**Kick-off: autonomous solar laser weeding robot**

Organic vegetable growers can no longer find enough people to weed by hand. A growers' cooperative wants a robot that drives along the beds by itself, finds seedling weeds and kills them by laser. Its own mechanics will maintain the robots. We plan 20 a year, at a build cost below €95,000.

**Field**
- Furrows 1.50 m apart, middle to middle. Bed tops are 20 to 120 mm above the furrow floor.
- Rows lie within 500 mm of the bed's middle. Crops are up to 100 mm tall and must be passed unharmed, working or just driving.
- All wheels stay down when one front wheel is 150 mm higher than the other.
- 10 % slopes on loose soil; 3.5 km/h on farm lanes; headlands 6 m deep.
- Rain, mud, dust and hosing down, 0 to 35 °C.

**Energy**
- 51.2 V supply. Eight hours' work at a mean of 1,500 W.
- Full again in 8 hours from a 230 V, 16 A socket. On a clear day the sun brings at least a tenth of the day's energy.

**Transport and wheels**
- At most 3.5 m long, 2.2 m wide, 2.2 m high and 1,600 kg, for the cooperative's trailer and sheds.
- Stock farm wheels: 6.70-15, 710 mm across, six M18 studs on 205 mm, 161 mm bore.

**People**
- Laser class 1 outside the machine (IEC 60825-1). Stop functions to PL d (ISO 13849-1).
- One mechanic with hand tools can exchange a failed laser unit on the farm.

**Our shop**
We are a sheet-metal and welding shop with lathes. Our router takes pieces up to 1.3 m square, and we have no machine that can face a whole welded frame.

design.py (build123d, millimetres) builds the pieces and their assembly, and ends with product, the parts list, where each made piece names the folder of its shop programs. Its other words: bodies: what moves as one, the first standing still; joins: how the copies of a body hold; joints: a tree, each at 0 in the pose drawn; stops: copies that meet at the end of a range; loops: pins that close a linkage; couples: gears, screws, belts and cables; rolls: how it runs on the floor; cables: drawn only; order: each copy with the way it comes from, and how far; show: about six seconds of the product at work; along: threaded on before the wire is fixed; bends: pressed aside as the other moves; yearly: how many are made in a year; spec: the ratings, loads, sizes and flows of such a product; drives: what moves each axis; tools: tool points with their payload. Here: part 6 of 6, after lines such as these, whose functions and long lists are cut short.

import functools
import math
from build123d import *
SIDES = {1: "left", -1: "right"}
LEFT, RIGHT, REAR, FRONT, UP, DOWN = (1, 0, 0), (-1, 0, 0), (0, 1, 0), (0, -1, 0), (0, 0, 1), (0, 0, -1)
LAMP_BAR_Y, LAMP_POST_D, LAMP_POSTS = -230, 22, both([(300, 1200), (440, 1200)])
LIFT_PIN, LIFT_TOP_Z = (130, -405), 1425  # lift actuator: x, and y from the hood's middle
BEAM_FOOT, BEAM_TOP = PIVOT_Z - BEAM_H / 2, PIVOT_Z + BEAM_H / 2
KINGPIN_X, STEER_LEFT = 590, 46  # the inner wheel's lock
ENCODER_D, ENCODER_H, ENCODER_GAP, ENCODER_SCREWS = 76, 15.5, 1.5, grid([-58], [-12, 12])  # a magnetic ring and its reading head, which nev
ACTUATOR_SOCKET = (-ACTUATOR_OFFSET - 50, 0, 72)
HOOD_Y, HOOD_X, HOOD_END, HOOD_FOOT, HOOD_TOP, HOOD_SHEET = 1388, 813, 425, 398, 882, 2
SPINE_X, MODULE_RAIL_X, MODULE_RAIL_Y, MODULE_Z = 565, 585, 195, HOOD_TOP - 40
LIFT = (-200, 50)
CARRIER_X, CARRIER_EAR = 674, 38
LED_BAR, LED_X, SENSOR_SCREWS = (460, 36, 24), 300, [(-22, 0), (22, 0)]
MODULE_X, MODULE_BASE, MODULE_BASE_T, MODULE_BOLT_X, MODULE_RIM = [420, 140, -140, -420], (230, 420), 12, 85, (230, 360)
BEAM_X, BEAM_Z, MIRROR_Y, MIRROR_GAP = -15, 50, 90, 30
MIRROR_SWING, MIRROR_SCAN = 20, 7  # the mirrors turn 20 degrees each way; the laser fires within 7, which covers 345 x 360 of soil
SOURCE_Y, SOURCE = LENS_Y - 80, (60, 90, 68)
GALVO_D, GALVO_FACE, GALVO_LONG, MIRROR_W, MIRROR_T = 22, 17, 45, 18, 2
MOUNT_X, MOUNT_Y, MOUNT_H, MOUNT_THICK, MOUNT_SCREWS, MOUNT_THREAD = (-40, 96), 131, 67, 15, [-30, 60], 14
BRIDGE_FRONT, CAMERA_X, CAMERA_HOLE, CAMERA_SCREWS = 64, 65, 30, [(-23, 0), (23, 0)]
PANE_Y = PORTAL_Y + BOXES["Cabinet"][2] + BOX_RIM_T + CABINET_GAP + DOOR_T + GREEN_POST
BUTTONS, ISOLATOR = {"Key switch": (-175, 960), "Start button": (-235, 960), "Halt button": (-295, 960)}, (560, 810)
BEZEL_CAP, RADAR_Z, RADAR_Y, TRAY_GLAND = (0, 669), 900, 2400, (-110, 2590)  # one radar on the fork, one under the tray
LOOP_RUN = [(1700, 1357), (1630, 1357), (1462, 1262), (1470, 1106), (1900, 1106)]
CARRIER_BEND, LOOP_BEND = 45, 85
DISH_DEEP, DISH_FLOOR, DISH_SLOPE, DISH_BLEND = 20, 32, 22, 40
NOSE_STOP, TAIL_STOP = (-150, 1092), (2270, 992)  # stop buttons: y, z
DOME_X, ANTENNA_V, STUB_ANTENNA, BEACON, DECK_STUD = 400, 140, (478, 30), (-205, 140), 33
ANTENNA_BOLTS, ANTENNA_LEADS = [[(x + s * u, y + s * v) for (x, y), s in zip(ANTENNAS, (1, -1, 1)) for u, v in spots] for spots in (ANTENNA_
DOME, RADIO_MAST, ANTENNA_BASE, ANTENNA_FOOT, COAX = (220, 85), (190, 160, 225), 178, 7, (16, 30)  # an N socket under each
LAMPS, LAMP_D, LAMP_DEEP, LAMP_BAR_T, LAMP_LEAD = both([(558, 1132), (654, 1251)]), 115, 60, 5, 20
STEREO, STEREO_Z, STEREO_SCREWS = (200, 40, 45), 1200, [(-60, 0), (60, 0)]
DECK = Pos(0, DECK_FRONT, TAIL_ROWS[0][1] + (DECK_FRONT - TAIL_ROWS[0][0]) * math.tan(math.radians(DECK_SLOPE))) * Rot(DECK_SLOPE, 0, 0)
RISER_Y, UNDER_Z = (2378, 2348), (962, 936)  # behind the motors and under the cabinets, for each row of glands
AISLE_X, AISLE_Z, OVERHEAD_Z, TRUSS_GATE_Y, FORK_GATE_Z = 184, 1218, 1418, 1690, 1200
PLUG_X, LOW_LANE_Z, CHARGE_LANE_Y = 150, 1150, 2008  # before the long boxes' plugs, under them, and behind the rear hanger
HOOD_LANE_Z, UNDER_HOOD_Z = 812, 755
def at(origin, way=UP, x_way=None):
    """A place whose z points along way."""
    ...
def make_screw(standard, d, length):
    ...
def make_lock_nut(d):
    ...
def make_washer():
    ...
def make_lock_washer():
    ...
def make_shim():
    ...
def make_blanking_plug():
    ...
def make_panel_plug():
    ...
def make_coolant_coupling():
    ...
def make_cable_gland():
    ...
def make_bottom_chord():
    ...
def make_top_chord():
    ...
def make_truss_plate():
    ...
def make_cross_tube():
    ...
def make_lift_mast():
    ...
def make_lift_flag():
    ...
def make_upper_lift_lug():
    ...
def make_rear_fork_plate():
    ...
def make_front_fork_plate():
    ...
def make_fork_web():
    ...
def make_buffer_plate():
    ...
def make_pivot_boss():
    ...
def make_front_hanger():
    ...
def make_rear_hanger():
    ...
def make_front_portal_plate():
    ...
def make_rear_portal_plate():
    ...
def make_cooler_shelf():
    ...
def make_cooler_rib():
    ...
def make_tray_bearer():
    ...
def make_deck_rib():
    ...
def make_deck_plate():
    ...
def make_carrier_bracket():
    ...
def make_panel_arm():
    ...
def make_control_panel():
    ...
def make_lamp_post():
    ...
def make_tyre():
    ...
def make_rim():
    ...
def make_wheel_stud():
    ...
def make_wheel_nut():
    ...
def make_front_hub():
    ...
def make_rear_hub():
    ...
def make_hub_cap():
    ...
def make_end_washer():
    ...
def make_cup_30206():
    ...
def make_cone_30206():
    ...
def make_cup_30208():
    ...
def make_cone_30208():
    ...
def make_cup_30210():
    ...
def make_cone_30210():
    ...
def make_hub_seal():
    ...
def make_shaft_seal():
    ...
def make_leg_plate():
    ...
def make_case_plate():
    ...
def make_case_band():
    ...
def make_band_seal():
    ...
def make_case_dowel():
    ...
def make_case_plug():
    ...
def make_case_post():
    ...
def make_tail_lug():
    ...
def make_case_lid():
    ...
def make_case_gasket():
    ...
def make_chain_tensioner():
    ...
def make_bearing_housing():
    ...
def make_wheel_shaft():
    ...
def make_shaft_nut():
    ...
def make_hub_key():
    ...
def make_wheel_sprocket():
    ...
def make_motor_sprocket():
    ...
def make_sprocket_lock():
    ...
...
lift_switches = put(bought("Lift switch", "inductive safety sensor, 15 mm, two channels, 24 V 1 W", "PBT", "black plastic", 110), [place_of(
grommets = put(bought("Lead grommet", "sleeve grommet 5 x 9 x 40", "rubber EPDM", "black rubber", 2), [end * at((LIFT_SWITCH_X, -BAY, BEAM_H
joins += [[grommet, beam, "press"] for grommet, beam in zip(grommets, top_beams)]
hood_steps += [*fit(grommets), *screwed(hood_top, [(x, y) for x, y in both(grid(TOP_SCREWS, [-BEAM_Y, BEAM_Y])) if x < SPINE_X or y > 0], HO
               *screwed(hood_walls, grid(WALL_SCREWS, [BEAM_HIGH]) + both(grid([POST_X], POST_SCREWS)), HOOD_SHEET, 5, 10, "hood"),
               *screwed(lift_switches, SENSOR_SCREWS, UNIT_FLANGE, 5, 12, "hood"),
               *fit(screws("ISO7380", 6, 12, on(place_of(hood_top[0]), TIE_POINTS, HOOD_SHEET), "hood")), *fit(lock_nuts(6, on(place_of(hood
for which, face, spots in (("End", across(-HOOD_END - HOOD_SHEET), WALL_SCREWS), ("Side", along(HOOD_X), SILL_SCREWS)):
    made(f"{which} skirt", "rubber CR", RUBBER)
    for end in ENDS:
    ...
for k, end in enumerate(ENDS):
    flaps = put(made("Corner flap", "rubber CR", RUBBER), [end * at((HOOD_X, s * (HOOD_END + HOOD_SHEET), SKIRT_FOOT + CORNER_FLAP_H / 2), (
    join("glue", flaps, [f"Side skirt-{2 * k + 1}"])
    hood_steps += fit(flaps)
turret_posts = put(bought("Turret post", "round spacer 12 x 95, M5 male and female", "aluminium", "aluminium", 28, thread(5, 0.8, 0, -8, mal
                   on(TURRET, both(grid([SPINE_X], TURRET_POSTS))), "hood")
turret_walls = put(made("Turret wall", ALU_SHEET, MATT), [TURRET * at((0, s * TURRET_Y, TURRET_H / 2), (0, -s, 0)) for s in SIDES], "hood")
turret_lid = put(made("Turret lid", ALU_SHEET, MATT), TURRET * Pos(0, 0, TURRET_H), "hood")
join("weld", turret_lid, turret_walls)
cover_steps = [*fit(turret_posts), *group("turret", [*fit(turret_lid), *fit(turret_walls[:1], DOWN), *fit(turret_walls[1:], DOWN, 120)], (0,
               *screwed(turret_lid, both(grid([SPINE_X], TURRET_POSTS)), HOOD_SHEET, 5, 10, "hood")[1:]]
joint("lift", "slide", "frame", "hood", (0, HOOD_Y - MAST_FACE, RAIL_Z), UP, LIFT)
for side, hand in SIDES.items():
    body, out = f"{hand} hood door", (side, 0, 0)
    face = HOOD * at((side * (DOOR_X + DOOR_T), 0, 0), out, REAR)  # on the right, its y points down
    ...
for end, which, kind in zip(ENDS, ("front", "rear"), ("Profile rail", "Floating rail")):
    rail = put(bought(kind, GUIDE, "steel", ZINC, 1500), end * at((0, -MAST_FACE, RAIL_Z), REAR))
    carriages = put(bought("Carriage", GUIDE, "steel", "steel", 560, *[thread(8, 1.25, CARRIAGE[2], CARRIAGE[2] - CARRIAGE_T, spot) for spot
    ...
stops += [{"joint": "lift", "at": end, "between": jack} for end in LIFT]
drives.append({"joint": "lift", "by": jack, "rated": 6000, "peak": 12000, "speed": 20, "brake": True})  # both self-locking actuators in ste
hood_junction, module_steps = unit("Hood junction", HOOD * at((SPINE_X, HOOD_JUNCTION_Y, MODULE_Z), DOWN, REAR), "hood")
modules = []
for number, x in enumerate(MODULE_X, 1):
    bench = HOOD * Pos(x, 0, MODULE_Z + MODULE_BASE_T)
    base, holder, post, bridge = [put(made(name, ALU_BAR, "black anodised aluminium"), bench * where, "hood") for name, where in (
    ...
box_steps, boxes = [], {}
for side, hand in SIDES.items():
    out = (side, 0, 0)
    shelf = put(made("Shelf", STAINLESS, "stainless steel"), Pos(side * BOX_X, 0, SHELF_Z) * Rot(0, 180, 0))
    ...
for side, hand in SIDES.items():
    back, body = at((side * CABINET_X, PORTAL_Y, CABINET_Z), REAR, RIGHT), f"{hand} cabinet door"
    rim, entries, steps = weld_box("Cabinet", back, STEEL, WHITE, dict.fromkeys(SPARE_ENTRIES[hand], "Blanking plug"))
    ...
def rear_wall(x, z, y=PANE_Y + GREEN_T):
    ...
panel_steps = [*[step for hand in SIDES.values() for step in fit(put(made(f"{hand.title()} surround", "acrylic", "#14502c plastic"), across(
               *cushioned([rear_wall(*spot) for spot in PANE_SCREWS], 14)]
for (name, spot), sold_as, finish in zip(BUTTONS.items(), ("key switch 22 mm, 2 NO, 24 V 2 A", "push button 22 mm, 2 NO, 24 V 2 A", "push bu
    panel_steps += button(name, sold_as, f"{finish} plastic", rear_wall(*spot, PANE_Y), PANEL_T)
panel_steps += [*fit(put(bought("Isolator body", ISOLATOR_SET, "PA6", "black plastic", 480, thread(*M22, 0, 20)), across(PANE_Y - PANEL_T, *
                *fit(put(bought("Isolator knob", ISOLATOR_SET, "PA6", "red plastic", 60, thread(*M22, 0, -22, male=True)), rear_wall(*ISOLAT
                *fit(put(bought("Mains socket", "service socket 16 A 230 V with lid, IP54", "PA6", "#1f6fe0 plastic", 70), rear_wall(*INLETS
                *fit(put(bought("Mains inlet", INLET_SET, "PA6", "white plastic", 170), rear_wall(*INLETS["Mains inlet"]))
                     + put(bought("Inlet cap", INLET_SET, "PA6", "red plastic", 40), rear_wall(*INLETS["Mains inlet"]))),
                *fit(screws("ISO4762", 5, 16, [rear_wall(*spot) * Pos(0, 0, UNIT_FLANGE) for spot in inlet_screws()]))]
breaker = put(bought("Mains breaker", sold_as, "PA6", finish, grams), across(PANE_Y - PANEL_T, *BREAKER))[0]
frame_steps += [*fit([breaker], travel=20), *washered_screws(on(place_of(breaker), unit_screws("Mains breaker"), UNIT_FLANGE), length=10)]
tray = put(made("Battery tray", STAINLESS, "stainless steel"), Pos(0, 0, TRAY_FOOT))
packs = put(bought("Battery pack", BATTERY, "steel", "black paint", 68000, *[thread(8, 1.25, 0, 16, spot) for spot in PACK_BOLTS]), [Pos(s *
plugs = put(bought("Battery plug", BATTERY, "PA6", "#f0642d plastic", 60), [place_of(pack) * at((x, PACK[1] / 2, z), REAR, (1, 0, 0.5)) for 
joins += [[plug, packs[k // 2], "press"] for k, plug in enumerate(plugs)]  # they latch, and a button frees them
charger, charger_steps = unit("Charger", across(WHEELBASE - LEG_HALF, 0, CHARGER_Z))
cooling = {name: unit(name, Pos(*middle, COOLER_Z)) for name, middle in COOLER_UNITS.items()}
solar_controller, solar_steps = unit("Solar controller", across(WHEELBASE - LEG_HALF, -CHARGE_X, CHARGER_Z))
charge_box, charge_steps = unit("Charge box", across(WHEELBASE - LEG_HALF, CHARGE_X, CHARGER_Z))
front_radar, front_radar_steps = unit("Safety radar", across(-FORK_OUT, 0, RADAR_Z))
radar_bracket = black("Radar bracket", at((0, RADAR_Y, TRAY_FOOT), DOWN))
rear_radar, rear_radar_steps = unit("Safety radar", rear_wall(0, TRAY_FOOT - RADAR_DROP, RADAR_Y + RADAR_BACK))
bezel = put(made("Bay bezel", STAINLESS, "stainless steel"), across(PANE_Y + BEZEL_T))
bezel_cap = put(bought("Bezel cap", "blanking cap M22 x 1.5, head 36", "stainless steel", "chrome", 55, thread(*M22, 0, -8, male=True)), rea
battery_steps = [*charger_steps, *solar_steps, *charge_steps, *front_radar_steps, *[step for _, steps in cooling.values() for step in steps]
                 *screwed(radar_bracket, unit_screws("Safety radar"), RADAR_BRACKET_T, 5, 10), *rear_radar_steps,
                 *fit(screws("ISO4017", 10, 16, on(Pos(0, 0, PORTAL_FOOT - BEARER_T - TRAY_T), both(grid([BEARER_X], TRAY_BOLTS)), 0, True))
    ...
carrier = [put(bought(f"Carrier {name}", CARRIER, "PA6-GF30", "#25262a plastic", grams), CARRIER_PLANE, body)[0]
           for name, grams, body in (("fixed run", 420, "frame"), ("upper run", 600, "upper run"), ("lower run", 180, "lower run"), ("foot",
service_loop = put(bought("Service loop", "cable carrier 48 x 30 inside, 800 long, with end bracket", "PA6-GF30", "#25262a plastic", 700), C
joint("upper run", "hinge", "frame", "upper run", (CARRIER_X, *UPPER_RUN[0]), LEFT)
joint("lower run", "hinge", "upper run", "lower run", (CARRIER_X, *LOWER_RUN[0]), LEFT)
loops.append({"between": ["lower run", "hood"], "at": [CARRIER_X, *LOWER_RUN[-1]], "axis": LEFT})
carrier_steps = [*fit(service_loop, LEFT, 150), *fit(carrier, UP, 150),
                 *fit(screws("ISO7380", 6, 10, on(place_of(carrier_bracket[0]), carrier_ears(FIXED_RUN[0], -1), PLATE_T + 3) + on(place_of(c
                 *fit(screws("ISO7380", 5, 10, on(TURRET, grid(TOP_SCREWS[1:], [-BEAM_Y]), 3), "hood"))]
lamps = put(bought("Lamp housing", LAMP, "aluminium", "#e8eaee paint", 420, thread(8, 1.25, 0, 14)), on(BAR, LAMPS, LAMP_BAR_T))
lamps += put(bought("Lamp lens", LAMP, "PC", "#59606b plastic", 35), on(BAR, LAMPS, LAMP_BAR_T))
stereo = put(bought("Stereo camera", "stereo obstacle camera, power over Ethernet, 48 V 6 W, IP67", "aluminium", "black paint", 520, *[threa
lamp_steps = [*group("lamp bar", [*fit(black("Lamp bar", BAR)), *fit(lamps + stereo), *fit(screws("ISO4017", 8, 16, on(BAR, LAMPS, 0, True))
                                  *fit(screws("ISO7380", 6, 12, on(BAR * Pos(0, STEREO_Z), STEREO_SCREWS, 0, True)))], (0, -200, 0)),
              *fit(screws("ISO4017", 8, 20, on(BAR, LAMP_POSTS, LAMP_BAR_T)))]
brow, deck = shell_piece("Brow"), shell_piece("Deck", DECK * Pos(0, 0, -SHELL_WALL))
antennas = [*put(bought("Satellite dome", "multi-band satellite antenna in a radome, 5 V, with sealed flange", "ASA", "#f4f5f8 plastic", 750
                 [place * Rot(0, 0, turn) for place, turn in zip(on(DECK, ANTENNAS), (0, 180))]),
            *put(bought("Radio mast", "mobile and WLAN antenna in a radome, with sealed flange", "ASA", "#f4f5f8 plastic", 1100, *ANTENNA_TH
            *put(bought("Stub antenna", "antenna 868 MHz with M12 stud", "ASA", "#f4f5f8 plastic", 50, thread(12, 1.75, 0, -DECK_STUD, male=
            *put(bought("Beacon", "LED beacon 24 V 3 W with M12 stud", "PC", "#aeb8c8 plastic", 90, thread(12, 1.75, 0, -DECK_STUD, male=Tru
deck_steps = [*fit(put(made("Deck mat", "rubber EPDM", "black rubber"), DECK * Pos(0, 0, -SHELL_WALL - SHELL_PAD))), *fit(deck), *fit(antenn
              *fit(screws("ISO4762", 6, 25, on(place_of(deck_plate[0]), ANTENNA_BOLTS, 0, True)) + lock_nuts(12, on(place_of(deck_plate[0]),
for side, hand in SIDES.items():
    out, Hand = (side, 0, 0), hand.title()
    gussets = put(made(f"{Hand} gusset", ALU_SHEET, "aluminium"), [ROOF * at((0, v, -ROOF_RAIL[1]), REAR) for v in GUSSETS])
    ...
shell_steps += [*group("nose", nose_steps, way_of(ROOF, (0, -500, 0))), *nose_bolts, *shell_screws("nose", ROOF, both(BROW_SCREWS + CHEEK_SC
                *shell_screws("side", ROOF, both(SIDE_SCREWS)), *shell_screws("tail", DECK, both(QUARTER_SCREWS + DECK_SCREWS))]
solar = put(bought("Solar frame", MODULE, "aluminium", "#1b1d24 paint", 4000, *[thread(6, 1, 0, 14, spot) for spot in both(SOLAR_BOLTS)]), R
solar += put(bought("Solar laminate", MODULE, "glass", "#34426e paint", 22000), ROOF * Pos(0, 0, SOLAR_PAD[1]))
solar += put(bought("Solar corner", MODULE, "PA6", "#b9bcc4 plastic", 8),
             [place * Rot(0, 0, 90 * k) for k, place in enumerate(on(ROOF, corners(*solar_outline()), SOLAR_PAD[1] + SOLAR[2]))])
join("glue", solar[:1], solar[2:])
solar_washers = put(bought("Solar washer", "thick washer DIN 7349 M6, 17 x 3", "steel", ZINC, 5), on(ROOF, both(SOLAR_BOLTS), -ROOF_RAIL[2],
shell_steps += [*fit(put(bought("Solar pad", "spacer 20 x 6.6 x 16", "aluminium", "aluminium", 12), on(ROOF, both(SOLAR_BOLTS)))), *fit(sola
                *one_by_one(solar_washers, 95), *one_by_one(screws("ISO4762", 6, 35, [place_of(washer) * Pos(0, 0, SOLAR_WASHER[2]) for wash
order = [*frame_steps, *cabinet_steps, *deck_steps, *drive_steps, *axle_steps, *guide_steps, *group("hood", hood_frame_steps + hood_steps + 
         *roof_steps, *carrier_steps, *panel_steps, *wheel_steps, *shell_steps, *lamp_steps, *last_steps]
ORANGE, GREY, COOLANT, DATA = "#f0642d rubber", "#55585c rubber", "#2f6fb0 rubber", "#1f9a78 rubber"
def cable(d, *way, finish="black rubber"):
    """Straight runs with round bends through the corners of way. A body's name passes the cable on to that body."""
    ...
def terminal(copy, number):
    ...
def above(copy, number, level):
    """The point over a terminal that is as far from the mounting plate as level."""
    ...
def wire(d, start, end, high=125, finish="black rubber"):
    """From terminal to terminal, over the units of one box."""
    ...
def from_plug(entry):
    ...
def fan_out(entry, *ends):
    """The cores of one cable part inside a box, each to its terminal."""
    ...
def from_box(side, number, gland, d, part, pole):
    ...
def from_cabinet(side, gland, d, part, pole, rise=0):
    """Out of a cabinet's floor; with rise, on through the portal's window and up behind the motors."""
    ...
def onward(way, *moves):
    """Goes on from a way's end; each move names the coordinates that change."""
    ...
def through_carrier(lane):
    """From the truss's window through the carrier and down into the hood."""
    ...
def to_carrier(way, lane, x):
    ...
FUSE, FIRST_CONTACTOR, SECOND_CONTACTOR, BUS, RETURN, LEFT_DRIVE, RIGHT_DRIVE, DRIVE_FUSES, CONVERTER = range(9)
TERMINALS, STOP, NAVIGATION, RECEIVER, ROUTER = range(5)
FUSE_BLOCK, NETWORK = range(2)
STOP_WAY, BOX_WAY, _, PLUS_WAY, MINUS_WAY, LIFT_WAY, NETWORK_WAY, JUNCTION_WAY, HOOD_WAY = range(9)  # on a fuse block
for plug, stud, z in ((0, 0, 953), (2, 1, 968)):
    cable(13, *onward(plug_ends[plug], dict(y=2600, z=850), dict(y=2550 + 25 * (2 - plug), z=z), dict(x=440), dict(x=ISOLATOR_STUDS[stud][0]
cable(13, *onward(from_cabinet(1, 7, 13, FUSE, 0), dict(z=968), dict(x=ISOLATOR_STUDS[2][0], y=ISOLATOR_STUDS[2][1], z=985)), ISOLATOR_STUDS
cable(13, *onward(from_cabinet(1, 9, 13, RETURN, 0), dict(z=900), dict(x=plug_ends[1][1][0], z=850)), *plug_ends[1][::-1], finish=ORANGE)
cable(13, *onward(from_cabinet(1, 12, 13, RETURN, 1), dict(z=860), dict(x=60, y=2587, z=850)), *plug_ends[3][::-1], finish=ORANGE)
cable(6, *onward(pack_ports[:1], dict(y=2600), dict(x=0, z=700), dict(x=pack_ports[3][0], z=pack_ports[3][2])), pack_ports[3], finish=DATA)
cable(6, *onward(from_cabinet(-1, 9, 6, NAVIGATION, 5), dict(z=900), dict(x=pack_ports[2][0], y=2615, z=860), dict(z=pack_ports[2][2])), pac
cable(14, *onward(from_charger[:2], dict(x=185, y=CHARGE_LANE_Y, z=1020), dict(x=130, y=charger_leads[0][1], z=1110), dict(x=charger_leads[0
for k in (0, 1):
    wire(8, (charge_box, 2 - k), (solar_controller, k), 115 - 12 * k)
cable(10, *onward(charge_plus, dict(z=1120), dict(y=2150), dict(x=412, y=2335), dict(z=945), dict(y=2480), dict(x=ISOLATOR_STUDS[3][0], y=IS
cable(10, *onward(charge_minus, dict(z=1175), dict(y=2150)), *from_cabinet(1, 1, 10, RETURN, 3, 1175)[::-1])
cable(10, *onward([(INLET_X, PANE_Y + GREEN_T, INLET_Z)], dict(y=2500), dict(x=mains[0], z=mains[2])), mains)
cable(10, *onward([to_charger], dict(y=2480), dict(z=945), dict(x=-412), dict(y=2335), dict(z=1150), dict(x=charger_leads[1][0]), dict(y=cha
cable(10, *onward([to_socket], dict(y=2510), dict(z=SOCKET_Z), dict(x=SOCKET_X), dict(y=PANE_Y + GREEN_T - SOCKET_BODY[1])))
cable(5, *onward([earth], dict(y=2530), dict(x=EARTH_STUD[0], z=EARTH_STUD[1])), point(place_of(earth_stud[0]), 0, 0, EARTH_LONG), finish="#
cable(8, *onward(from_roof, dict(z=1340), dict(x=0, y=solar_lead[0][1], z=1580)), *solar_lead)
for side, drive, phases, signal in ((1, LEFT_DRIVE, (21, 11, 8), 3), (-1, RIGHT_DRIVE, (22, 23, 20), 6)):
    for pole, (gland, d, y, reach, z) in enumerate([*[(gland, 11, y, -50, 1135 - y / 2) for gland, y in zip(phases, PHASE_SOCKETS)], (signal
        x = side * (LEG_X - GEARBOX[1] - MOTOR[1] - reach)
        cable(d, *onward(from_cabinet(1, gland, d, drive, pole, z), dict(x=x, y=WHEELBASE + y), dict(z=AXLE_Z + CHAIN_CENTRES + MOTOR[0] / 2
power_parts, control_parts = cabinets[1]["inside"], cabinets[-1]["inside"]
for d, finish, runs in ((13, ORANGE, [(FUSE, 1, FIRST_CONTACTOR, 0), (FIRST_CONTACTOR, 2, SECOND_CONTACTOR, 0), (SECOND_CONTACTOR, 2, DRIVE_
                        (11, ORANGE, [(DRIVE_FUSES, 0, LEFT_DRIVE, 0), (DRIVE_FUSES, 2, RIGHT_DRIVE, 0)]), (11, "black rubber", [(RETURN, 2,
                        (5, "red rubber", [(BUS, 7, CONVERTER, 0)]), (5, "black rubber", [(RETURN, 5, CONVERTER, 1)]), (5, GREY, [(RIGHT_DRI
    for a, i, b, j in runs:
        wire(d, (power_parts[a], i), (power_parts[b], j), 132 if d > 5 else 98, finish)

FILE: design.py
for a, i, b, j in [*[(STOP, 3 + k, TERMINALS, 4 - k) for k in range(5)], (TERMINALS, 0, NAVIGATION, 4), (RECEIVER, 0, NAVIGATION, 6), (ROUTER, 0, NAVIGATION, 3), (ROUTER, 0, TERMINALS, 9)]:
    wire(5, (control_parts[a], i), (control_parts[b], j), 98, GREY)
cable(12, *onward(from_cabinet(1, 10, 12, CONVERTER, 2), dict(z=915), dict(x=200, y=2500)), *onward(from_cabinet(-1, 12, 12, TERMINALS, 5), dict(z=915), dict(x=-300, y=2500))[::-1], finish=GREY)
for start, end, z in (((17, 6, STOP, 0), (4, 6, FIRST_CONTACTOR, 1), 930), ((18, 6, STOP, 1), (19, 6, SECOND_CONTACTOR, 1), 905),  # each contactor's coil and mirror contact
                      ((15, 6, NAVIGATION, 5), (13, 6, LEFT_DRIVE, 6), 895)):  # the drives' CAN
    near, far = from_cabinet(-1, *start), from_cabinet(1, *end)
    cable(6, *onward(near, dict(z=z)), *onward(far, dict(z=z))[::-1], finish=GREY)

# Rear radar, buttons and antennas
entry = from_cabinet(-1, 19, 6, STOP, 2)
cable(6, *onward([terminal(rear_radar, 0)], dict(y=2520), dict(x=TRAY_GLAND[0], z=575), dict(y=TRAY_GLAND[1]), dict(z=700), dict(y=2618, z=740), dict(z=865), dict(x=entry[-1][0], y=entry[-1][1], z=915)),
      *entry[::-1])
for (x, z), gland, pole in zip(BUTTONS.values(), (0, 1, 3), (6, 7, 8)):
    cable(6, *onward(from_cabinet(-1, gland, 6, TERMINALS, pole), dict(z=z), dict(x=x, y=2570)), point(rear_wall(x, z, PANE_Y), 0, 0, -45), finish=GREY)
for side, gland in ((1, 5), (-1, 6)):
    entry = from_cabinet(-1, gland, 6, TERMINALS, 9)
    back = [point(flank_place("tail", TAIL_STOP, side), 0, 0, -reach) for reach in (45, 110)]
    cable(6, *onward(back, dict(x=side * 720, y=2380, z=940), dict(y=2460), dict(x=side * 450, z=985), dict(x=entry[-1][0]), dict(y=entry[-1][1])), *entry[::-1], finish=GREY)
for spot, level, gland, part, pole in zip([*ANTENNA_LEADS, STUB_ANTENNA, BEACON], [-COAX[1]] * 3 + [-DECK_STUD] * 2, (10, 11, 4, 16, 2), (RECEIVER, RECEIVER, ROUTER, ROUTER, NAVIGATION), (1, 2, 1, 2, 2)):
    down = [point(DECK, *spot, level), point(DECK, *spot, -190)]
    cable(6, *onward(down, dict(x=spot[0] * 0.6), dict(x=spot[0] * 0.3 - 150, y=RISER_Y[1], z=1380)), *from_cabinet(-1, gland, 6, part, pole, 1270)[::-1])

# From the cabinets to the white boxes; the left supply goes by the service loop
for side, gland, pole in ((1, 7, 0), (-1, 8, 1)):
    entry = from_box(side, 2, 5, 6, NETWORK, 1)
    cable(6, *onward(from_cabinet(-1, gland, 6, NAVIGATION, pole, AISLE_Z - 10 + 10 * side), dict(x=side * 85), dict(y=entry[-1][1], z=AISLE_Z)), *entry[::-1], finish=DATA)
for side, gland, pole in ((1, 14, 11), (-1, 13, 12)):  # stop loop, safety sensors, both channels of the enable, and CAN
    entry = from_box(side, 2, 6, 8, FUSE_BLOCK, STOP_WAY)
    cable(8, *onward(from_cabinet(-1, gland, 8, TERMINALS, pole, 1175 + 10 * side), dict(x=side * 50), dict(y=entry[-1][1], z=AISLE_Z)), *entry[::-1], finish="#e0c020 rubber")
for k, (bar, way, finish) in enumerate(((BUS, PLUS_WAY, ORANGE), (RETURN, MINUS_WAY, "black rubber"))):
    entry = from_box(-1, 2, (4, 10)[k], 12, FUSE_BLOCK, way)
    cable(12, *onward(from_cabinet(1, (5, 18)[k], 12, bar, (5, 7)[k], 1195 + 22 * k), dict(x=-62), dict(y=1980), dict(y=entry[-1][1], z=entry[-1][2])), *entry[::-1], finish=finish)
    entry = from_box(1, 2, (2, 7)[k], 12, FUSE_BLOCK, way)
    loop_way = [(CARRIER_X + 8 - 16 * k, p.X, p.Y) for p, _, _ in run_links(LOOP_RUN, LOOP_BEND)][::-1]
    cable(12, *onward(from_cabinet(1, 2 * k, 12, bar, 3 + k, 1160 + 30 * k), dict(y=2040), dict(x=loop_way[0][0], z=loop_way[0][2])),
          *onward(loop_way, dict(y=1790 - 15 * k), dict(x=560, z=1398), dict(x=AISLE_X - 6 - 16 * k), dict(y=entry[-1][1], z=entry[-1][2])), *entry[::-1], finish=finish)
for side in SIDES:
    wire(5, (boxes[side, 2]["inside"][FUSE_BLOCK], NETWORK_WAY), (boxes[side, 2]["inside"][NETWORK], 0), 80)
    for number in (0, 1):
        (computer, driver, board, converter), (to_module, to_network, to_supply) = boxes[side, number]["inside"], boxes[side, number]["glands"]
        for k, (d, start, plug, finish) in enumerate(((9, from_box(side, 2, 1 - number, 9, FUSE_BLOCK, BOX_WAY + number), to_supply, "black rubber"),
                                                      (6, from_box(side, 2, 8 if number == 0 else 10 if side > 0 else 7, 6, NETWORK, 2 + number), to_network, DATA))):
            entry = from_plug(plug)
            cable(d, *onward(start, dict(x=side * (AISLE_X + 4 - 10 * k)), dict(z=LOW_LANE_Z - 15 * (1 - number)), dict(y=entry[0][1] + 90), dict(x=side * PLUG_X, y=entry[0][1]), dict(z=AISLE_Z)),
                  *entry[::-1], finish=finish)
        fan_out(to_supply, (computer, 0), (driver, 1), (converter, 0))
        fan_out(to_network, (computer, 5))
        fan_out(to_module, (driver, 0), (converter, 1), (board, 2), (computer, 4))
        for start, end in (((computer, 1), (driver, 3)), ((computer, 3), (board, 0)), ((computer, 2), (board, 1)), ((driver, 2), (board, 3))):
            wire(5, start, end, 100, GREY)
for side, gland, end, x in ((1, 3, ENDS[0], AISLE_X + 8), (-1, 2, ENDS[1], -AISLE_X - 8)):
    jack_place = end * at((*LIFT_PIN, LIFT_TOP_Z), DOWN, FRONT)
    plug = [point(jack_place * Pos(*ACTUATOR_SOCKET), -reach, 0, 0) for reach in (80, 0)]
    cable(8, *onward(from_box(side, 2, gland, 8, FUSE_BLOCK, LIFT_WAY), dict(x=x), dict(z=1280), dict(y=plug[0][1]), dict(z=plug[0][2])), plug[0], "front lift actuator" if side > 0 else "rear lift actuator", plug[1])

# Through the carrier to the hood
for lane, (module, side, number, x) in enumerate(zip(modules, (1, 1, -1, -1), (1, 0, 0, 1), (AISLE_X - 24, AISLE_X, -AISLE_X, 24 - AISLE_X))):
    bench, (gland_x, gland_z) = module["bench"], module_entries()[2]
    mouth = point(bench, gland_x, -240, gland_z)
    way = onward(to_carrier(from_plug(boxes[side, number]["glands"][0]), lane, x), dict(x=mouth[0]), dict(y=HOOD_Y - 270), dict(z=mouth[2]))
    cable(11, *way, point(bench, gland_x, -125, gland_z))
    cores = [point(bench, gland_x, y, gland_z) for y in (-125, -112)]
    cable(3, "hood", *cores, *[point(bench, 0, -70, SOURCE[2] + up) for up in (18, 0)], finish="red rubber")
    cable(3, "hood", *cores, above(module["driver"], 3, mouth), terminal(module["driver"], 3))
    cable(3, "hood", *cores, *[point(bench, CAMERA_X, y, MOUNT_H + MOUNT_THICK + 18) for y in (-40, MIRROR_Y - 14.5)], finish=DATA)
    for pole, plug, out in ((0, (BEAM_X, MIRROR_Y - GALVO_D / 2, 102), FRONT), (1, (BEAM_X + MIRROR_GAP + GALVO_D / 2, MOUNT_Y - 8, BEAM_Z), LEFT)):
        spot = Vector(point(bench, *plug))
        cable(3, "hood", terminal(module["driver"], pole), above(module["driver"], pole, spot), *[point(bench, 41, 60, BEAM_Z)] * pole, spot + Vector(out) * 15, spot, finish=GREY)
hose_ends = [[[point(module["bench"], x, y, z) for y in (SOURCE_Y - SOURCE[1] - 14, -255)] for x, z in module_entries()[:2]] for module in modules]
for first, second in zip(hose_ends, hose_ends[1:]):
    cable(10, "hood", *onward(first[0], dict(x=first[0][0][0] - 60, z=895), dict(x=second[1][0][0] + 100)), *second[1][::-1], finish=COOLANT)
radiator, pump, tank, front_junction = [copy for copy, _ in cooling.values()]
for lane, port, end, x in ((4, terminal(pump, 2), hose_ends[0][1], -70), (5, terminal(radiator, 0), hose_ends[-1][0], -85)):
    ahead = through_carrier(lane)
    cable(10, *onward([port], dict(z=1260), dict(x=x, y=640, z=OVERHEAD_Z), dict(y=ahead[0][1])),
          *onward(ahead, dict(x=end[0][0]), dict(y=HOOD_Y - 270), dict(z=end[0][2])), end[0], finish=COOLANT)
wire(10, (radiator, 2), (tank, 1), 285, COOLANT)
wire(10, (tank, 0), (pump, 0), 215, COOLANT)
port, (fuse_block, _, converter), entry = terminal(hood_junction, 0), boxes[1, 2]["inside"], boxes[1, 2]["glands"][4]
wire(5, (fuse_block, JUNCTION_WAY), (converter, 0), 80)
fan_out(entry, (converter, 1), (fuse_block, HOOD_WAY))
cable(8, *onward(onward(from_plug(entry), dict(x=140), dict(y=1800, z=1280), dict(y=through_carrier(6)[0][1], z=OVERHEAD_Z)) + through_carrier(6)[:-1],
                 dict(z=UNDER_HOOD_Z), dict(x=port[0], y=port[1])), port, finish=GREY)
for k, (copy, face, pole) in enumerate(zip(led_bars + height_sensors, [LED_BAR[1] / 2] * 4 + [15] * 2, (3, 4, 7, 8, 5, 6))):
    port = terminal(hood_junction, pole)
    lead = [point(place_of(copy), 0, reach, 14) for reach in (face, 36 + 3 * k)]
    cable(5, "hood", *onward(lead, dict(x=SPINE_X + 45 + 6 * k), dict(y=port[1]), dict(x=port[0])), port, finish=GREY)
for copy, pole in zip(door_switches, (1, 2)):
    port = terminal(hood_junction, pole)
    cable(5, "hood", *onward([point(place_of(copy), 0, 0, 26)], dict(y=HOOD_Y - 305), dict(x=SPINE_X + 100 - 6 * pole), dict(y=port[1]), dict(x=port[0])), port, finish=GREY)
for copy, pole in zip(lift_switches, (9, 10)):
    port = terminal(hood_junction, pole)
    cable(5, "hood", *onward([point(place_of(copy), 0, 0, z) for z in (0, -100)], dict(z=UNDER_HOOD_Z + 15), dict(x=SPINE_X + 160 - 6 * pole), dict(y=port[1]), dict(x=port[0])), port, finish=GREY)


# The front junction and what hangs on it
def from_front(pole, y):
    return onward([terminal(front_junction, pole)], dict(z=FORK_GATE_Z), dict(y=y))


port = terminal(front_junction, 5)
cable(10, *onward(from_box(-1, 2, 3, 10, FUSE_BLOCK, JUNCTION_WAY), dict(x=-AISLE_X), dict(z=LOW_LANE_Z - 30), dict(y=640), dict(x=port[0], y=560), dict(y=port[1])), port)
wire(5, (front_junction, 4), (pump, 1), 135, GREY)
wire(5, (front_junction, 7), (radiator, 1), 270, GREY)
for (x, z), pole, y in zip(lamp_leads(), (10, 9, 2, 3), (-185, -200, -185, -200)):
    cable(5, *from_front(pole, y), (math.copysign(220, x), y, z), (x, y, z), (x, LAMP_BAR_Y - LAMP_BAR_T, z))
cable(6, *onward(from_box(-1, 2, 9, 6, NETWORK, 4), dict(x=-AISLE_X - 12), dict(z=1300), dict(y=700), dict(x=-15, y=580, z=1225), dict(y=-100), dict(x=0, y=-170, z=STEREO_Z), dict(y=LAMP_BAR_Y - LAMP_BAR_T)),
      finish=DATA)
port = terminal(front_radar, 0)
cable(6, *onward(from_front(6, port[1] - 25), dict(z=port[2])), port, finish=GREY)
for side in SIDES:
    back = [point(flank_place("nose", NOSE_STOP, side, DISH_DEEP), 0, 0, -reach) for reach in (110, 45)]
    cable(6, *onward(from_front(6 + 5 * side, -125), dict(x=side * 280, z=back[0][2])), *back, finish=GREY)
    plug = (side * (KINGPIN_X + ENCODER_SCREWS[0][0] + 8), -20, BEAM_TOP + 7)
    cable(5, *onward(from_front(6 + 6 * side, 0), dict(x=side * 360, z=1100), dict(z=1020), dict(x=side * 470, z=930)), "axle", (side * 390, -20, 790),
          (side * 420, -45, plug[2]), (plug[0], -45, plug[2]), plug, finish=GREY)
plug = [point(STEERING_ACTUATOR * Pos(*ACTUATOR_SOCKET), -reach, 0, 0) for reach in (45, 0)]
cable(8, *onward(from_front(8, -95), dict(x=125, z=1000), dict(z=840), dict(x=70, z=760)), "steering actuator", (plug[0][0], -200, 600), (*plug[0][:2], 600), *plug)


if __name__ == "__main__":
    assembly = Compound(children=[
        *copies("Bottom chord", make_bottom_chord()),  # Bottom chord
        *copies("Top chord", make_top_chord()),  # Top chord
        *copies("Truss plate", make_truss_plate()),  # Truss plate
        *copies("Cross tube", make_cross_tube()),  # Cross tube
        *copies("Lift mast", make_lift_mast()),  # Lift mast
        *copies("Lift flag", make_lift_flag()),  # Lift flag
        *copies("Upper lift lug", make_upper_lift_lug()),  # Upper lift lug
        *copies("Front fork plate", make_front_fork_plate()),  # Front fork plate
        *copies("Rear fork plate", make_rear_fork_plate()),  # Rear fork plate
        *copies("Fork web", make_fork_web()),  # Fork web
        *copies("Buffer plate", make_buffer_plate()),  # Buffer plate
        *copies("Pivot boss", make_pivot_boss()),  # Pivot boss
        *copies("Front hanger", make_front_hanger()),  # Front hanger
        *copies("Rear hanger", make_rear_hanger()),  # Rear hanger
        *copies("Shelf ledge", make_shelf_ledge()),  # Shelf ledge
        *copies("Front portal plate", make_front_portal_plate()),  # Front portal plate
        *copies("Rear portal plate", make_rear_portal_plate()),  # Rear portal plate
        *copies("Leg plate", make_leg_plate()),  # Leg plate
        *copies("Cooler shelf", make_cooler_shelf()),  # Cooler shelf
        *copies("Cooler rib", make_cooler_rib()),  # Cooler rib
        *copies("Tray bearer", make_tray_bearer()),  # Tray bearer
        *copies("Deck rib", make_deck_rib()),  # Deck rib
        *copies("Deck plate", make_deck_plate()),  # Deck plate
        *copies("Carrier bracket", make_carrier_bracket()),  # Carrier bracket
        *copies("Panel arm", make_panel_arm()),  # Panel arm
        *copies("Control panel", make_control_panel()),  # Control panel
        *copies("Earth stud", make_earth_stud()),  # Earth stud
        *copies("Lamp post", make_lamp_post()),  # Lamp post
        *copies("Gearbox", make_gearbox()),  # Gearbox
        *copies("Drive motor", make_drive_motor()),  # Drive motor
        *copies("Motor rotor", make_motor_rotor()),  # Motor rotor
        *copies("Motor brake", make_motor_brake()),  # Motor brake
        *copies("Gearbox shaft", make_gearbox_shaft()),  # Gearbox shaft
        *copies("Motor sprocket", make_motor_sprocket()),  # Motor sprocket
        *copies("Band seal", make_band_seal()),  # Band seal
        *copies("Lock washer", make_lock_washer()),  # Lock washer
        *copies("Bolt M12x30", make_screw("ISO4017", 12, 30)),  # Bolt M12x30
        *copies("Case plate", make_case_plate()),  # Case plate
        *copies("Case band", make_case_band()),  # Case band
        *copies("Case post", make_case_post()),  # Case post
        *copies("Case dowel", make_case_dowel()),  # Case dowel
        *copies("Tail lug", make_tail_lug()),  # Tail lug
        *copies("Bearing housing", make_bearing_housing()),  # Bearing housing
        *copies("Cup 30210", make_cup_30210()),  # Cup 30210
        *copies("Cone 30210", make_cone_30210()),  # Cone 30210
        *copies("Shaft seal", make_shaft_seal()),  # Shaft seal
        *copies("Wheel shaft", make_wheel_shaft()),  # Wheel shaft
        *copies("Shaft nut", make_shaft_nut()),  # Shaft nut
        *copies("Hub key", make_hub_key()),  # Hub key
        *copies("Wheel sprocket", make_wheel_sprocket()),  # Wheel sprocket
        *copies("Rear hub", make_rear_hub()),  # Rear hub
        *copies("Chain", make_chain()),  # Chain
        *copies("Chain tensioner", make_chain_tensioner()),  # Chain tensioner
        *copies("Case plug", make_case_plug()),  # Case plug
        *copies("Sprocket lock", make_sprocket_lock()),  # Sprocket lock
        *copies("Button screw M6x12", make_screw("ISO7380", 6, 12)),  # Button screw M6x12
        *copies("Wheel stud", make_wheel_stud()),  # Wheel stud
        *copies("End washer", make_end_washer()),  # End washer
        *copies("Bolt M16x35", make_screw("ISO4017", 16, 35)),  # Bolt M16x35
        *copies("Pinion lock", make_pinion_lock()),  # Pinion lock
        *copies("Case gasket", make_case_gasket()),  # Case gasket
        *copies("Case lid", make_case_lid()),  # Case lid
        *copies("Rim", make_rim()),  # Rim
        *copies("Tyre", make_tyre()),  # Tyre
        *copies("Wheel nut", make_wheel_nut()),  # Wheel nut
        *copies("Hub cap", make_hub_cap()),  # Hub cap
        *copies("Beam flange", make_beam_flange()),  # Beam flange
        *copies("Beam web", make_beam_web()),  # Beam web
        *copies("Pivot sleeve", make_pivot_sleeve()),  # Pivot sleeve
        *copies("Kingpin boss", make_kingpin_boss()),  # Kingpin boss
        *copies("Steering anchor", make_steering_anchor()),  # Steering anchor
        *copies("Lock stop", make_lock_stop()),  # Lock stop
        *copies("Grease nipple", make_grease_nipple()),  # Grease nipple
        *copies("Clevis block", make_clevis_block()),  # Clevis block
        *copies("Clevis cheek", make_clevis_cheek()),  # Clevis cheek
        *copies("Bronze bush", make_bronze_bush()),  # Bronze bush
        *copies("Dirt ring", make_dirt_ring()),  # Dirt ring
        *copies("Tie rod", make_tie_rod()),  # Tie rod
        *copies("Kingpin", make_kingpin()),  # Kingpin
        *copies("Stub axle", make_stub_axle()),  # Stub axle
        *copies("Steering lever", make_steering_lever()),  # Steering lever
        *copies("Thrust shaft washer", make_thrust_shaft_washer()),  # Thrust shaft washer
        *copies("Thrust housing washer", make_thrust_housing_washer()),  # Thrust housing washer
        *copies("Encoder housing", make_encoder_housing()),  # Encoder housing
        *copies("Encoder rotor", make_encoder_rotor()),  # Encoder rotor
        *copies("Set screw", make_set_screw()),  # Set screw
        *copies("Thrust ring", make_thrust_ring()),  # Thrust ring
        *copies("Steering arm", make_steering_arm()),  # Steering arm
        *copies("Front hub", make_front_hub()),  # Front hub
        *copies("Cup 30208", make_cup_30208()),  # Cup 30208
        *copies("Cone 30208", make_cone_30208()),  # Cone 30208
        *copies("Cup 30206", make_cup_30206()),  # Cup 30206
        *copies("Cone 30206", make_cone_30206()),  # Cone 30206
        *copies("Hub seal", make_hub_seal()),  # Hub seal
        *copies("Axle nut", make_axle_nut()),  # Axle nut
        *copies("Cap screw M5x20", make_screw("ISO4762", 5, 20)),  # Cap screw M5x20
        *copies("Bolt M12x65", make_screw("ISO4017", 12, 65)),  # Bolt M12x65
        *copies("Lock nut M12", make_lock_nut(12)),  # Lock nut M12
        *copies("Rod end", make_rod_end()),  # Rod end
        *copies("Rod end ball", make_rod_end_ball()),  # Rod end ball
        *copies("Jam nut", make_jam_nut()),  # Jam nut
        *copies("Bolt M16x70", make_screw("ISO4017", 16, 70)),  # Bolt M16x70
        *copies("Lock nut M16", make_lock_nut(16)),  # Lock nut M16
        *copies("Actuator housing", make_actuator_housing()),  # Actuator housing
        *copies("Actuator rod", make_actuator_rod()),  # Actuator rod
        *copies("Shoulder screw", make_shoulder_screw()),  # Shoulder screw
        *copies("Axle buffer", make_axle_buffer()),  # Axle buffer
        *copies("Pivot pin", make_pivot_pin()),  # Pivot pin
        *copies("Shim", make_shim()),  # Shim
        *copies("Hood beam", make_hood_beam()),  # Hood beam
        *copies("Hood post", make_hood_post()),  # Hood post
        *copies("Hood sill", make_hood_sill()),  # Hood sill
        *copies("Hood side beam", make_hood_side_beam()),  # Hood side beam
        *copies("Spine beam", make_spine_beam()),  # Spine beam
        *copies("Module rail", make_module_rail()),  # Module rail
        *copies("Slider plate", make_slider_plate()),  # Slider plate
        *copies("Lower lift lug", make_lower_lift_lug()),  # Lower lift lug
        *copies("Hinge packer", make_hinge_packer()),  # Hinge packer
        *copies("Latch keeper", make_latch_keeper()),  # Latch keeper
        *copies("LED bar", make_led_bar()),  # LED bar
        *copies("Height sensor", make_height_sensor()),  # Height sensor
        *copies("Door switch", make_door_switch()),  # Door switch
        *copies("Button screw M5x10", make_screw("ISO7380", 5, 10)),  # Button screw M5x10
        *copies("Hood top", make_hood_top()),  # Hood top
        *copies("Hood wall", make_hood_wall()),  # Hood wall
        *copies("Lift switch", make_lift_switch()),  # Lift switch
        *copies("Lead grommet", make_lead_grommet()),  # Lead grommet
        *copies("Button screw M5x12", make_screw("ISO7380", 5, 12)),  # Button screw M5x12
        *copies("Lock nut M6", make_lock_nut(6)),  # Lock nut M6
        *copies("End skirt", make_end_skirt()),  # End skirt
        *copies("End strip", make_end_strip()),  # End strip
        *copies("Button screw M5x16", make_screw("ISO7380", 5, 16)),  # Button screw M5x16
        *copies("Side skirt", make_side_skirt()),  # Side skirt
        *copies("Side strip", make_side_strip()),  # Side strip
        *copies("Corner flap", make_corner_flap()),  # Corner flap
        *copies("Turret post", make_turret_post()),  # Turret post
        *copies("Turret wall", make_turret_wall()),  # Turret wall
        *copies("Turret lid", make_turret_lid()),  # Turret lid
        *copies("Hood door", make_hood_door()),  # Hood door
        *copies("Filter pane", make_filter_pane()),  # Filter pane
        *copies("Pane clamp", make_pane_clamp()),  # Pane clamp
        *copies("Door seal", make_door_seal()),  # Door seal
        *copies("Hinge frame leaf", make_hinge_frame_leaf()),  # Hinge frame leaf
        *copies("Hinge door leaf", make_hinge_door_leaf()),  # Hinge door leaf
        *copies("Door knob", make_door_knob()),  # Door knob
        *copies("Stay lug", make_stay_lug()),  # Stay lug
        *copies("Stay sleeve", make_stay_sleeve()),  # Stay sleeve
        *copies("Stay bar", make_stay_bar()),  # Stay bar
        *copies("Washer", make_washer()),  # Washer
        *copies("Stay screw", make_stay_screw()),  # Stay screw
        *copies("Latch housing", make_latch_housing()),  # Latch housing
        *copies("Latch insert", make_latch_insert()),  # Latch insert
        *copies("Latch tongue", make_latch_tongue()),  # Latch tongue
        *copies("Panel nut", make_panel_nut()),  # Panel nut
        *copies("Latch wing", make_latch_wing()),  # Latch wing
        *copies("Button screw M3x8", make_screw("ISO7380", 3, 8)),  # Button screw M3x8
        *copies("Button screw M3x5", make_screw("ISO7380", 3, 5)),  # Button screw M3x5
        *copies("Profile rail", make_profile_rail()),  # Profile rail
        *copies("Carriage", make_carriage()),  # Carriage
        *copies("Button screw M8x12", make_screw("ISO7380", 8, 12)),  # Button screw M8x12
        *copies("Carriage shim", make_carriage_shim()),  # Carriage shim
        *copies("Cap screw M8x25", make_screw("ISO4762", 8, 25)),  # Cap screw M8x25
        *copies("Floating rail", make_floating_rail()),  # Floating rail
        *copies("Hood junction", make_unit("Hood junction")),  # Hood junction
        *copies("Module base", make_module_base()),  # Module base
        *copies("Lens holder", make_lens_holder()),  # Lens holder
        *copies("Scanner post", make_scanner_post()),  # Scanner post
        *copies("Scanner bridge", make_scanner_bridge()),  # Scanner bridge
        *copies("Window holder", make_window_holder()),  # Window holder
        *copies("Outlet window", make_outlet_window()),  # Outlet window
        *copies("Beam stop", make_beam_stop()),  # Beam stop
        *copies("Focusing lens", make_focusing_lens()),  # Focusing lens
        *copies("Laser source", make_laser_source()),  # Laser source
        *copies("Aiming camera", make_aiming_camera()),  # Aiming camera
        *copies("Galvo driver", make_unit("Galvo driver")),  # Galvo driver
        *copies("Galvo body", make_galvo_body()),  # Galvo body
        *copies("First mirror", make_first_mirror()),  # First mirror
        *copies("Second mirror", make_second_mirror()),  # Second mirror
        *copies("Module tub", make_module_tub()),  # Module tub
        *copies("Module gland end", make_module_gland_end()),  # Module gland end
        *copies("Module end", make_module_end()),  # Module end
        *copies("Module rim", make_module_rim()),  # Module rim
        *copies("Coolant coupling", make_coolant_coupling()),  # Coolant coupling
        *copies("Panel plug", make_panel_plug()),  # Panel plug
        *copies("Window gasket", make_window_gasket()),  # Window gasket
        *copies("Cap screw M5x22", make_screw("ISO4762", 5, 22)),  # Cap screw M5x22
        *copies("Cap screw M5x25", make_screw("ISO4762", 5, 25)),  # Cap screw M5x25
        *copies("Module gasket", make_module_gasket()),  # Module gasket
        *copies("Cap screw M5x16", make_screw("ISO4762", 5, 16)),  # Cap screw M5x16
        *copies("Shelf", make_shelf()),  # Shelf
        *copies("Shelf rail", make_shelf_rail()),  # Shelf rail
        *copies("Long box tub", make_long_box_tub()),  # Long box tub
        *copies("Long box gland end", make_long_box_gland_end()),  # Long box gland end
        *copies("Long box end", make_long_box_end()),  # Long box end
        *copies("Long box rim", make_long_box_rim()),  # Long box rim
        *copies("Long box plate", make_long_box_plate()),  # Long box plate
        *copies("Vision computer", make_unit("Vision computer")),  # Vision computer
        *copies("Laser driver", make_unit("Laser driver")),  # Laser driver
        *copies("Board post", make_board_post()),  # Board post
        *copies("Scanner board", make_scanner_board()),  # Scanner board
        *copies("Cap screw M3x6", make_screw("ISO4762", 3, 6)),  # Cap screw M3x6
        *copies("Tool converter", make_unit("Tool converter")),  # Tool converter
        *copies("Button screw M6x10", make_screw("ISO7380", 6, 10)),  # Button screw M6x10
        *copies("Long box gasket", make_long_box_gasket()),  # Long box gasket
        *copies("Long box lid", make_long_box_lid()),  # Long box lid
        *copies("Short box tub", make_short_box_tub()),  # Short box tub
        *copies("Short box gland end", make_short_box_gland_end()),  # Short box gland end
        *copies("Short box end", make_short_box_end()),  # Short box end
        *copies("Short box rim", make_short_box_rim()),  # Short box rim
        *copies("Cable gland", make_cable_gland()),  # Cable gland
        *copies("Blanking plug", make_blanking_plug()),  # Blanking plug
        *copies("Short box plate", make_short_box_plate()),  # Short box plate
        *copies("Fuse block", make_unit("Fuse block")),  # Fuse block
        *copies("Network switch", make_unit("Network switch")),  # Network switch
        *copies("Hatch gasket", make_hatch_gasket()),  # Hatch gasket
        *copies("Fuse hatch", make_fuse_hatch()),  # Fuse hatch
        *copies("Button screw M4x8", make_screw("ISO7380", 4, 8)),  # Button screw M4x8
        *copies("Short box gasket", make_short_box_gasket()),  # Short box gasket
        *copies("Short box lid", make_short_box_lid()),  # Short box lid
        *copies("Box guard", make_box_guard()),  # Box guard
        *copies("Lifting link", make_lifting_link()),  # Lifting link
        *copies("Link knob", make_link_knob()),  # Link knob
        *copies("Button screw M6x16", make_screw("ISO7380", 6, 16)),  # Button screw M6x16
        *copies("Cabinet tub", make_cabinet_tub()),  # Cabinet tub
        *copies("Cabinet gland end", make_cabinet_gland_end()),  # Cabinet gland end
        *copies("Cabinet end", make_cabinet_end()),  # Cabinet end
        *copies("Cabinet rim", make_cabinet_rim()),  # Cabinet rim
        *copies("Left cabinet plate", make_left_cabinet_plate()),  # Left cabinet plate
        *copies("Main fuse", make_unit("Main fuse")),  # Main fuse
        *copies("Contactor", make_unit("Contactor")),  # Contactor
        *copies("Bus bar", make_unit("Bus bar")),  # Bus bar
        *copies("Return bar", make_unit("Return bar")),  # Return bar
        *copies("Motor controller", make_unit("Motor controller")),  # Motor controller
        *copies("Drive fuses", make_unit("Drive fuses")),  # Drive fuses
        *copies("Converter", make_unit("Converter")),  # Converter
        *copies("Cabinet door", make_cabinet_door()),  # Cabinet door
        *copies("Cabinet seal", make_cabinet_seal()),  # Cabinet seal
        *copies("Rim knuckle", make_rim_knuckle()),  # Rim knuckle
        *copies("Door knuckle", make_door_knuckle()),  # Door knuckle
        *copies("Hinge pin", make_hinge_pin()),  # Hinge pin
        *copies("Pane post", make_pane_post()),  # Pane post
        *copies("Left door pane", make_left_door_pane()),  # Left door pane
        *copies("Tablet holder", make_tablet_holder()),  # Tablet holder
        *copies("Tablet", make_tablet()),  # Tablet
        *copies("Remote strap", make_remote_strap()),  # Remote strap
        *copies("Remote", make_remote()),  # Remote
        *copies("Button screw M4x14", make_screw("ISO7380", 4, 14)),  # Button screw M4x14
        *copies("Cap screw M8x20", make_screw("ISO4762", 8, 20)),  # Cap screw M8x20
        *copies("Right cabinet plate", make_right_cabinet_plate()),  # Right cabinet plate
        *copies("Terminal rail", make_unit("Terminal rail")),  # Terminal rail
        *copies("Safety controller", make_unit("Safety controller")),  # Safety controller
        *copies("Navigation computer", make_unit("Navigation computer")),  # Navigation computer
        *copies("Satellite receiver", make_unit("Satellite receiver")),  # Satellite receiver
        *copies("Router", make_unit("Router")),  # Router
        *copies("Right door pane", make_right_door_pane()),  # Right door pane
        *copies("Left surround", make_left_surround()),  # Left surround
        *copies("Right surround", make_right_surround()),  # Right surround
        *copies("Rubber washer", make_rubber_washer()),  # Rubber washer
        *copies("Button screw M6x14", make_screw("ISO7380", 6, 14)),  # Button screw M6x14
        *copies("Key switch", make_key_switch()),  # Key switch
        *copies("Start button", make_start_button()),  # Start button
        *copies("Halt button", make_halt_button()),  # Halt button
        *copies("Isolator body", make_isolator_body()),  # Isolator body
        *copies("Isolator knob", make_isolator_knob()),  # Isolator knob
        *copies("Mains socket", make_mains_socket()),  # Mains socket
        *copies("Mains inlet", make_mains_inlet()),  # Mains inlet
        *copies("Inlet cap", make_inlet_cap()),  # Inlet cap
        *copies("Mains breaker", make_unit("Mains breaker")),  # Mains breaker
        *copies("Battery tray", make_battery_tray()),  # Battery tray
        *copies("Battery pack", make_battery_pack()),  # Battery pack
        *copies("Battery plug", make_battery_plug()),  # Battery plug
        *copies("Charger", make_unit("Charger")),  # Charger
        *copies("Radiator", make_unit("Radiator")),  # Radiator
        *copies("Coolant pump", make_unit("Coolant pump")),  # Coolant pump
        *copies("Coolant tank", make_unit("Coolant tank")),  # Coolant tank
        *copies("Front junction", make_unit("Front junction")),  # Front junction
        *copies("Solar controller", make_unit("Solar controller")),  # Solar controller
        *copies("Charge box", make_unit("Charge box")),  # Charge box
        *copies("Safety radar", make_unit("Safety radar")),  # Safety radar
        *copies("Radar bracket", make_radar_bracket()),  # Radar bracket
        *copies("Bay bezel", make_bay_bezel()),  # Bay bezel
        *copies("Bezel cap", make_bezel_cap()),  # Bezel cap
        *copies("Bolt M10x16", make_screw("ISO4017", 10, 16)),  # Bolt M10x16
        *copies("Bolt M8x16", make_screw("ISO4017", 8, 16)),  # Bolt M8x16
        *copies("Carrier fixed run", make_carrier_fixed_run()),  # Carrier fixed run
        *copies("Carrier upper run", make_carrier_upper_run()),  # Carrier upper run
        *copies("Carrier lower run", make_carrier_lower_run()),  # Carrier lower run
        *copies("Carrier foot", make_carrier_foot()),  # Carrier foot
        *copies("Service loop", make_service_loop()),  # Service loop
        *copies("Lamp housing", make_lamp_housing()),  # Lamp housing
        *copies("Lamp lens", make_lamp_lens()),  # Lamp lens
        *copies("Stereo camera", make_stereo_camera()),  # Stereo camera
        *copies("Lamp bar", make_lamp_bar()),  # Lamp bar
        *copies("Bolt M8x20", make_screw("ISO4017", 8, 20)),  # Bolt M8x20
        *copies("Brow", make_brow()),  # Brow
        *copies("Deck", make_deck()),  # Deck
        *copies("Satellite dome", make_satellite_dome()),  # Satellite dome
        *copies("Radio mast", make_radio_mast()),  # Radio mast
        *copies("Stub antenna", make_stub_antenna()),  # Stub antenna
        *copies("Beacon", make_beacon()),  # Beacon
        *copies("Deck mat", make_deck_mat()),  # Deck mat
        *copies("Cap screw M6x25", make_screw("ISO4762", 6, 25)),  # Cap screw M6x25
        *copies("Left gusset", make_left_gusset()),  # Left gusset
        *copies("Left roof rail", make_left_roof_rail()),  # Left roof rail
        *copies("Rivet nut", make_rivet_nut()),  # Rivet nut
        *copies("Bolt M6x12", make_screw("ISO4017", 6, 12)),  # Bolt M6x12
        *copies("Lock nut M8", make_lock_nut(8)),  # Lock nut M8
        *copies("Rail strip", make_rail_strip()),  # Rail strip
        *copies("Left cheek", make_left_cheek()),  # Left cheek
        *copies("Left side panel", make_left_side_panel()),  # Left side panel
        *copies("Left quarter", make_left_quarter()),  # Left quarter
        *copies("Left tail lip", make_left_tail_lip()),  # Left tail lip
        *copies("Left brow strap", make_left_brow_strap()),  # Left brow strap
        *copies("Left deck strap", make_left_deck_strap()),  # Left deck strap
        *copies("Nose stay", make_nose_stay()),  # Nose stay
        *copies("Stop button", make_stop_button()),  # Stop button
        *copies("Upper side stay", make_upper_side_stay()),  # Upper side stay
        *copies("Lower side stay", make_lower_side_stay()),  # Lower side stay
        *copies("Panel pin", make_panel_pin()),  # Panel pin
        *copies("Rear tail stay", make_rear_tail_stay()),  # Rear tail stay
        *copies("Front tail stay", make_front_tail_stay()),  # Front tail stay
        *copies("Right gusset", make_right_gusset()),  # Right gusset
        *copies("Right roof rail", make_right_roof_rail()),  # Right roof rail
        *copies("Right cheek", make_right_cheek()),  # Right cheek
        *copies("Right side panel", make_right_side_panel()),  # Right side panel
        *copies("Right quarter", make_right_quarter()),  # Right quarter
        *copies("Right tail lip", make_right_tail_lip()),  # Right tail lip
        *copies("Right brow strap", make_right_brow_strap()),  # Right brow strap
        *copies("Right deck strap", make_right_deck_strap()),  # Right deck strap
        *copies("Button screw M6x25", make_screw("ISO7380", 6, 25)),  # Button screw M6x25
        *copies("Button screw M6x20", make_screw("ISO7380", 6, 20)),  # Button screw M6x20
        *copies("Solar frame", make_solar_frame()),  # Solar frame
        *copies("Solar laminate", make_solar_laminate()),  # Solar laminate
        *copies("Solar corner", make_solar_corner()),  # Solar corner
        *copies("Solar pad", make_solar_pad()),  # Solar pad
        *copies("Solar washer", make_solar_washer()),  # Solar washer
        *copies("Cap screw M6x35", make_screw("ISO4762", 6, 35)),  # Cap screw M6x35
    ])

MIRRORS = [f"{which} mirror {number}" for number in range(1, len(MODULE_X) + 1) for which in ("first", "second")]
product = {
    "name": "Autonomous solar laser weeder",
    "yearly": 20,

    "pieces": pieces, "bodies": bodies, "joins": joins, "joints": joints, "stops": stops, "loops": loops, "couples": couples, "bends": bends, "drives": drives,
    "tools": [{"on": "Module base-2", "at": [MODULE_X[1] + BEAM_X + MIRROR_GAP, HOOD_Y + MIRROR_Y, MODULE_Z], "payload_kg": 0}],  # the beam's outlet; the tool is the only load
    "rolls": {"along": FRONT, "wheels": rolling},
    # Supply rails; each has its return to the return bar
    #   51.2 V, 200 A: two packs > isolator > main fuse > bus bar. Nothing else feeds it, so the open isolator makes all loads dead.
    #   Charge lead, 62 A on 16 mm2: roof panel > PV disconnector > solar controller (12 A), and charger (50 A) > their fuses in the charge box > the packs' side of the isolator.
    #   Drive rail, 51.2 V, 2 x 60 A, 120 A peak: main fuse > two contactors in series > a 100 A fuse for each motor controller.
    #   Tool rail, 51.2 V, 2 x 40 A: bus bar > fuse blocks in the short boxes > laser drivers, computers, network switches, tool converters, actuators, front junction.
    #   24 V 5 A, five times: a tool converter in each long box > galvo driver (2 A); one in the left short box > hood junction (3.6 A).
    #   24 V 8 A and 12 V 8 A: converter > terminal rail > safety controller, navigation computer, receiver, router, beacon.
    #   230 V 16 A, only while charging: inlet > breaker > charger and service socket; its earth goes to a stud on the frame.
    # Drivers and inputs
    #   Each wheel motor (51 A, 95 A peak): its controller, by three 25 mm2 cores on 120 A plugs; its brake and encoder by an 8 mm cable to the same controller.
    #   Lift actuators: own drivers, power and CAN from the short boxes. Steering actuator, both steering encoders, lamps,
    #   front radar, pump, fans and the front stop buttons: front junction.
    #   Each module's laser, galvanometers and camera: laser driver, tool converter, scanner board and computer of one long box, by one hybrid cable.
    #   LED bars, height sensors, door and lift switches: hood junction, by the carrier to the left short box.
    #   Ethernet: each vision computer, and the stereo camera with its power, to the switch of its side; both switches to the navigation computer.
    # Safety controller: all inputs have two channels; it starts only when the start button is let go, and both contactors' mirror contacts are shut
    #   Four stop buttons, key switch, radio stop and both radars (those in front by the front junction and the right yellow cable) drop each contactor
    #   by an output and a cable of its own, so that the spring brakes close, and by the yellow cables the relays of lasers and actuators.
    #   The lasers' relays also need both doors shut, both lift switches on their flags and both height sensors finding soil at the hem (left yellow cable).
    "cables": cables,
    "order": order,
    "show": [{"move": {"lift": LIFT[0]}, "seconds": 1.2},
             {"move": {"roll": 300, **{name: MIRROR_SCAN * (-1) ** (k // 3) for k, name in enumerate(MIRRORS)}}, "light": True, "seconds": 1},
             {"move": {"roll": 600, **{name: -MIRROR_SCAN * (-1) ** (k // 3) for k, name in enumerate(MIRRORS)}}, "light": True, "seconds": 1},
             {"move": {"lift": LIFT[1], **dict.fromkeys(MIRRORS, 0)}, "seconds": 1.2},
             {"move": {"steering": 40, "roll": 900}, "seconds": 1.2},
             {"move": {"steering": -30, "roll": 1200}, "seconds": 1.2}],
    "spec": {"grams": 1400000,
             "volts": 51.2, "watts": 1500, "run_hours": 8}}
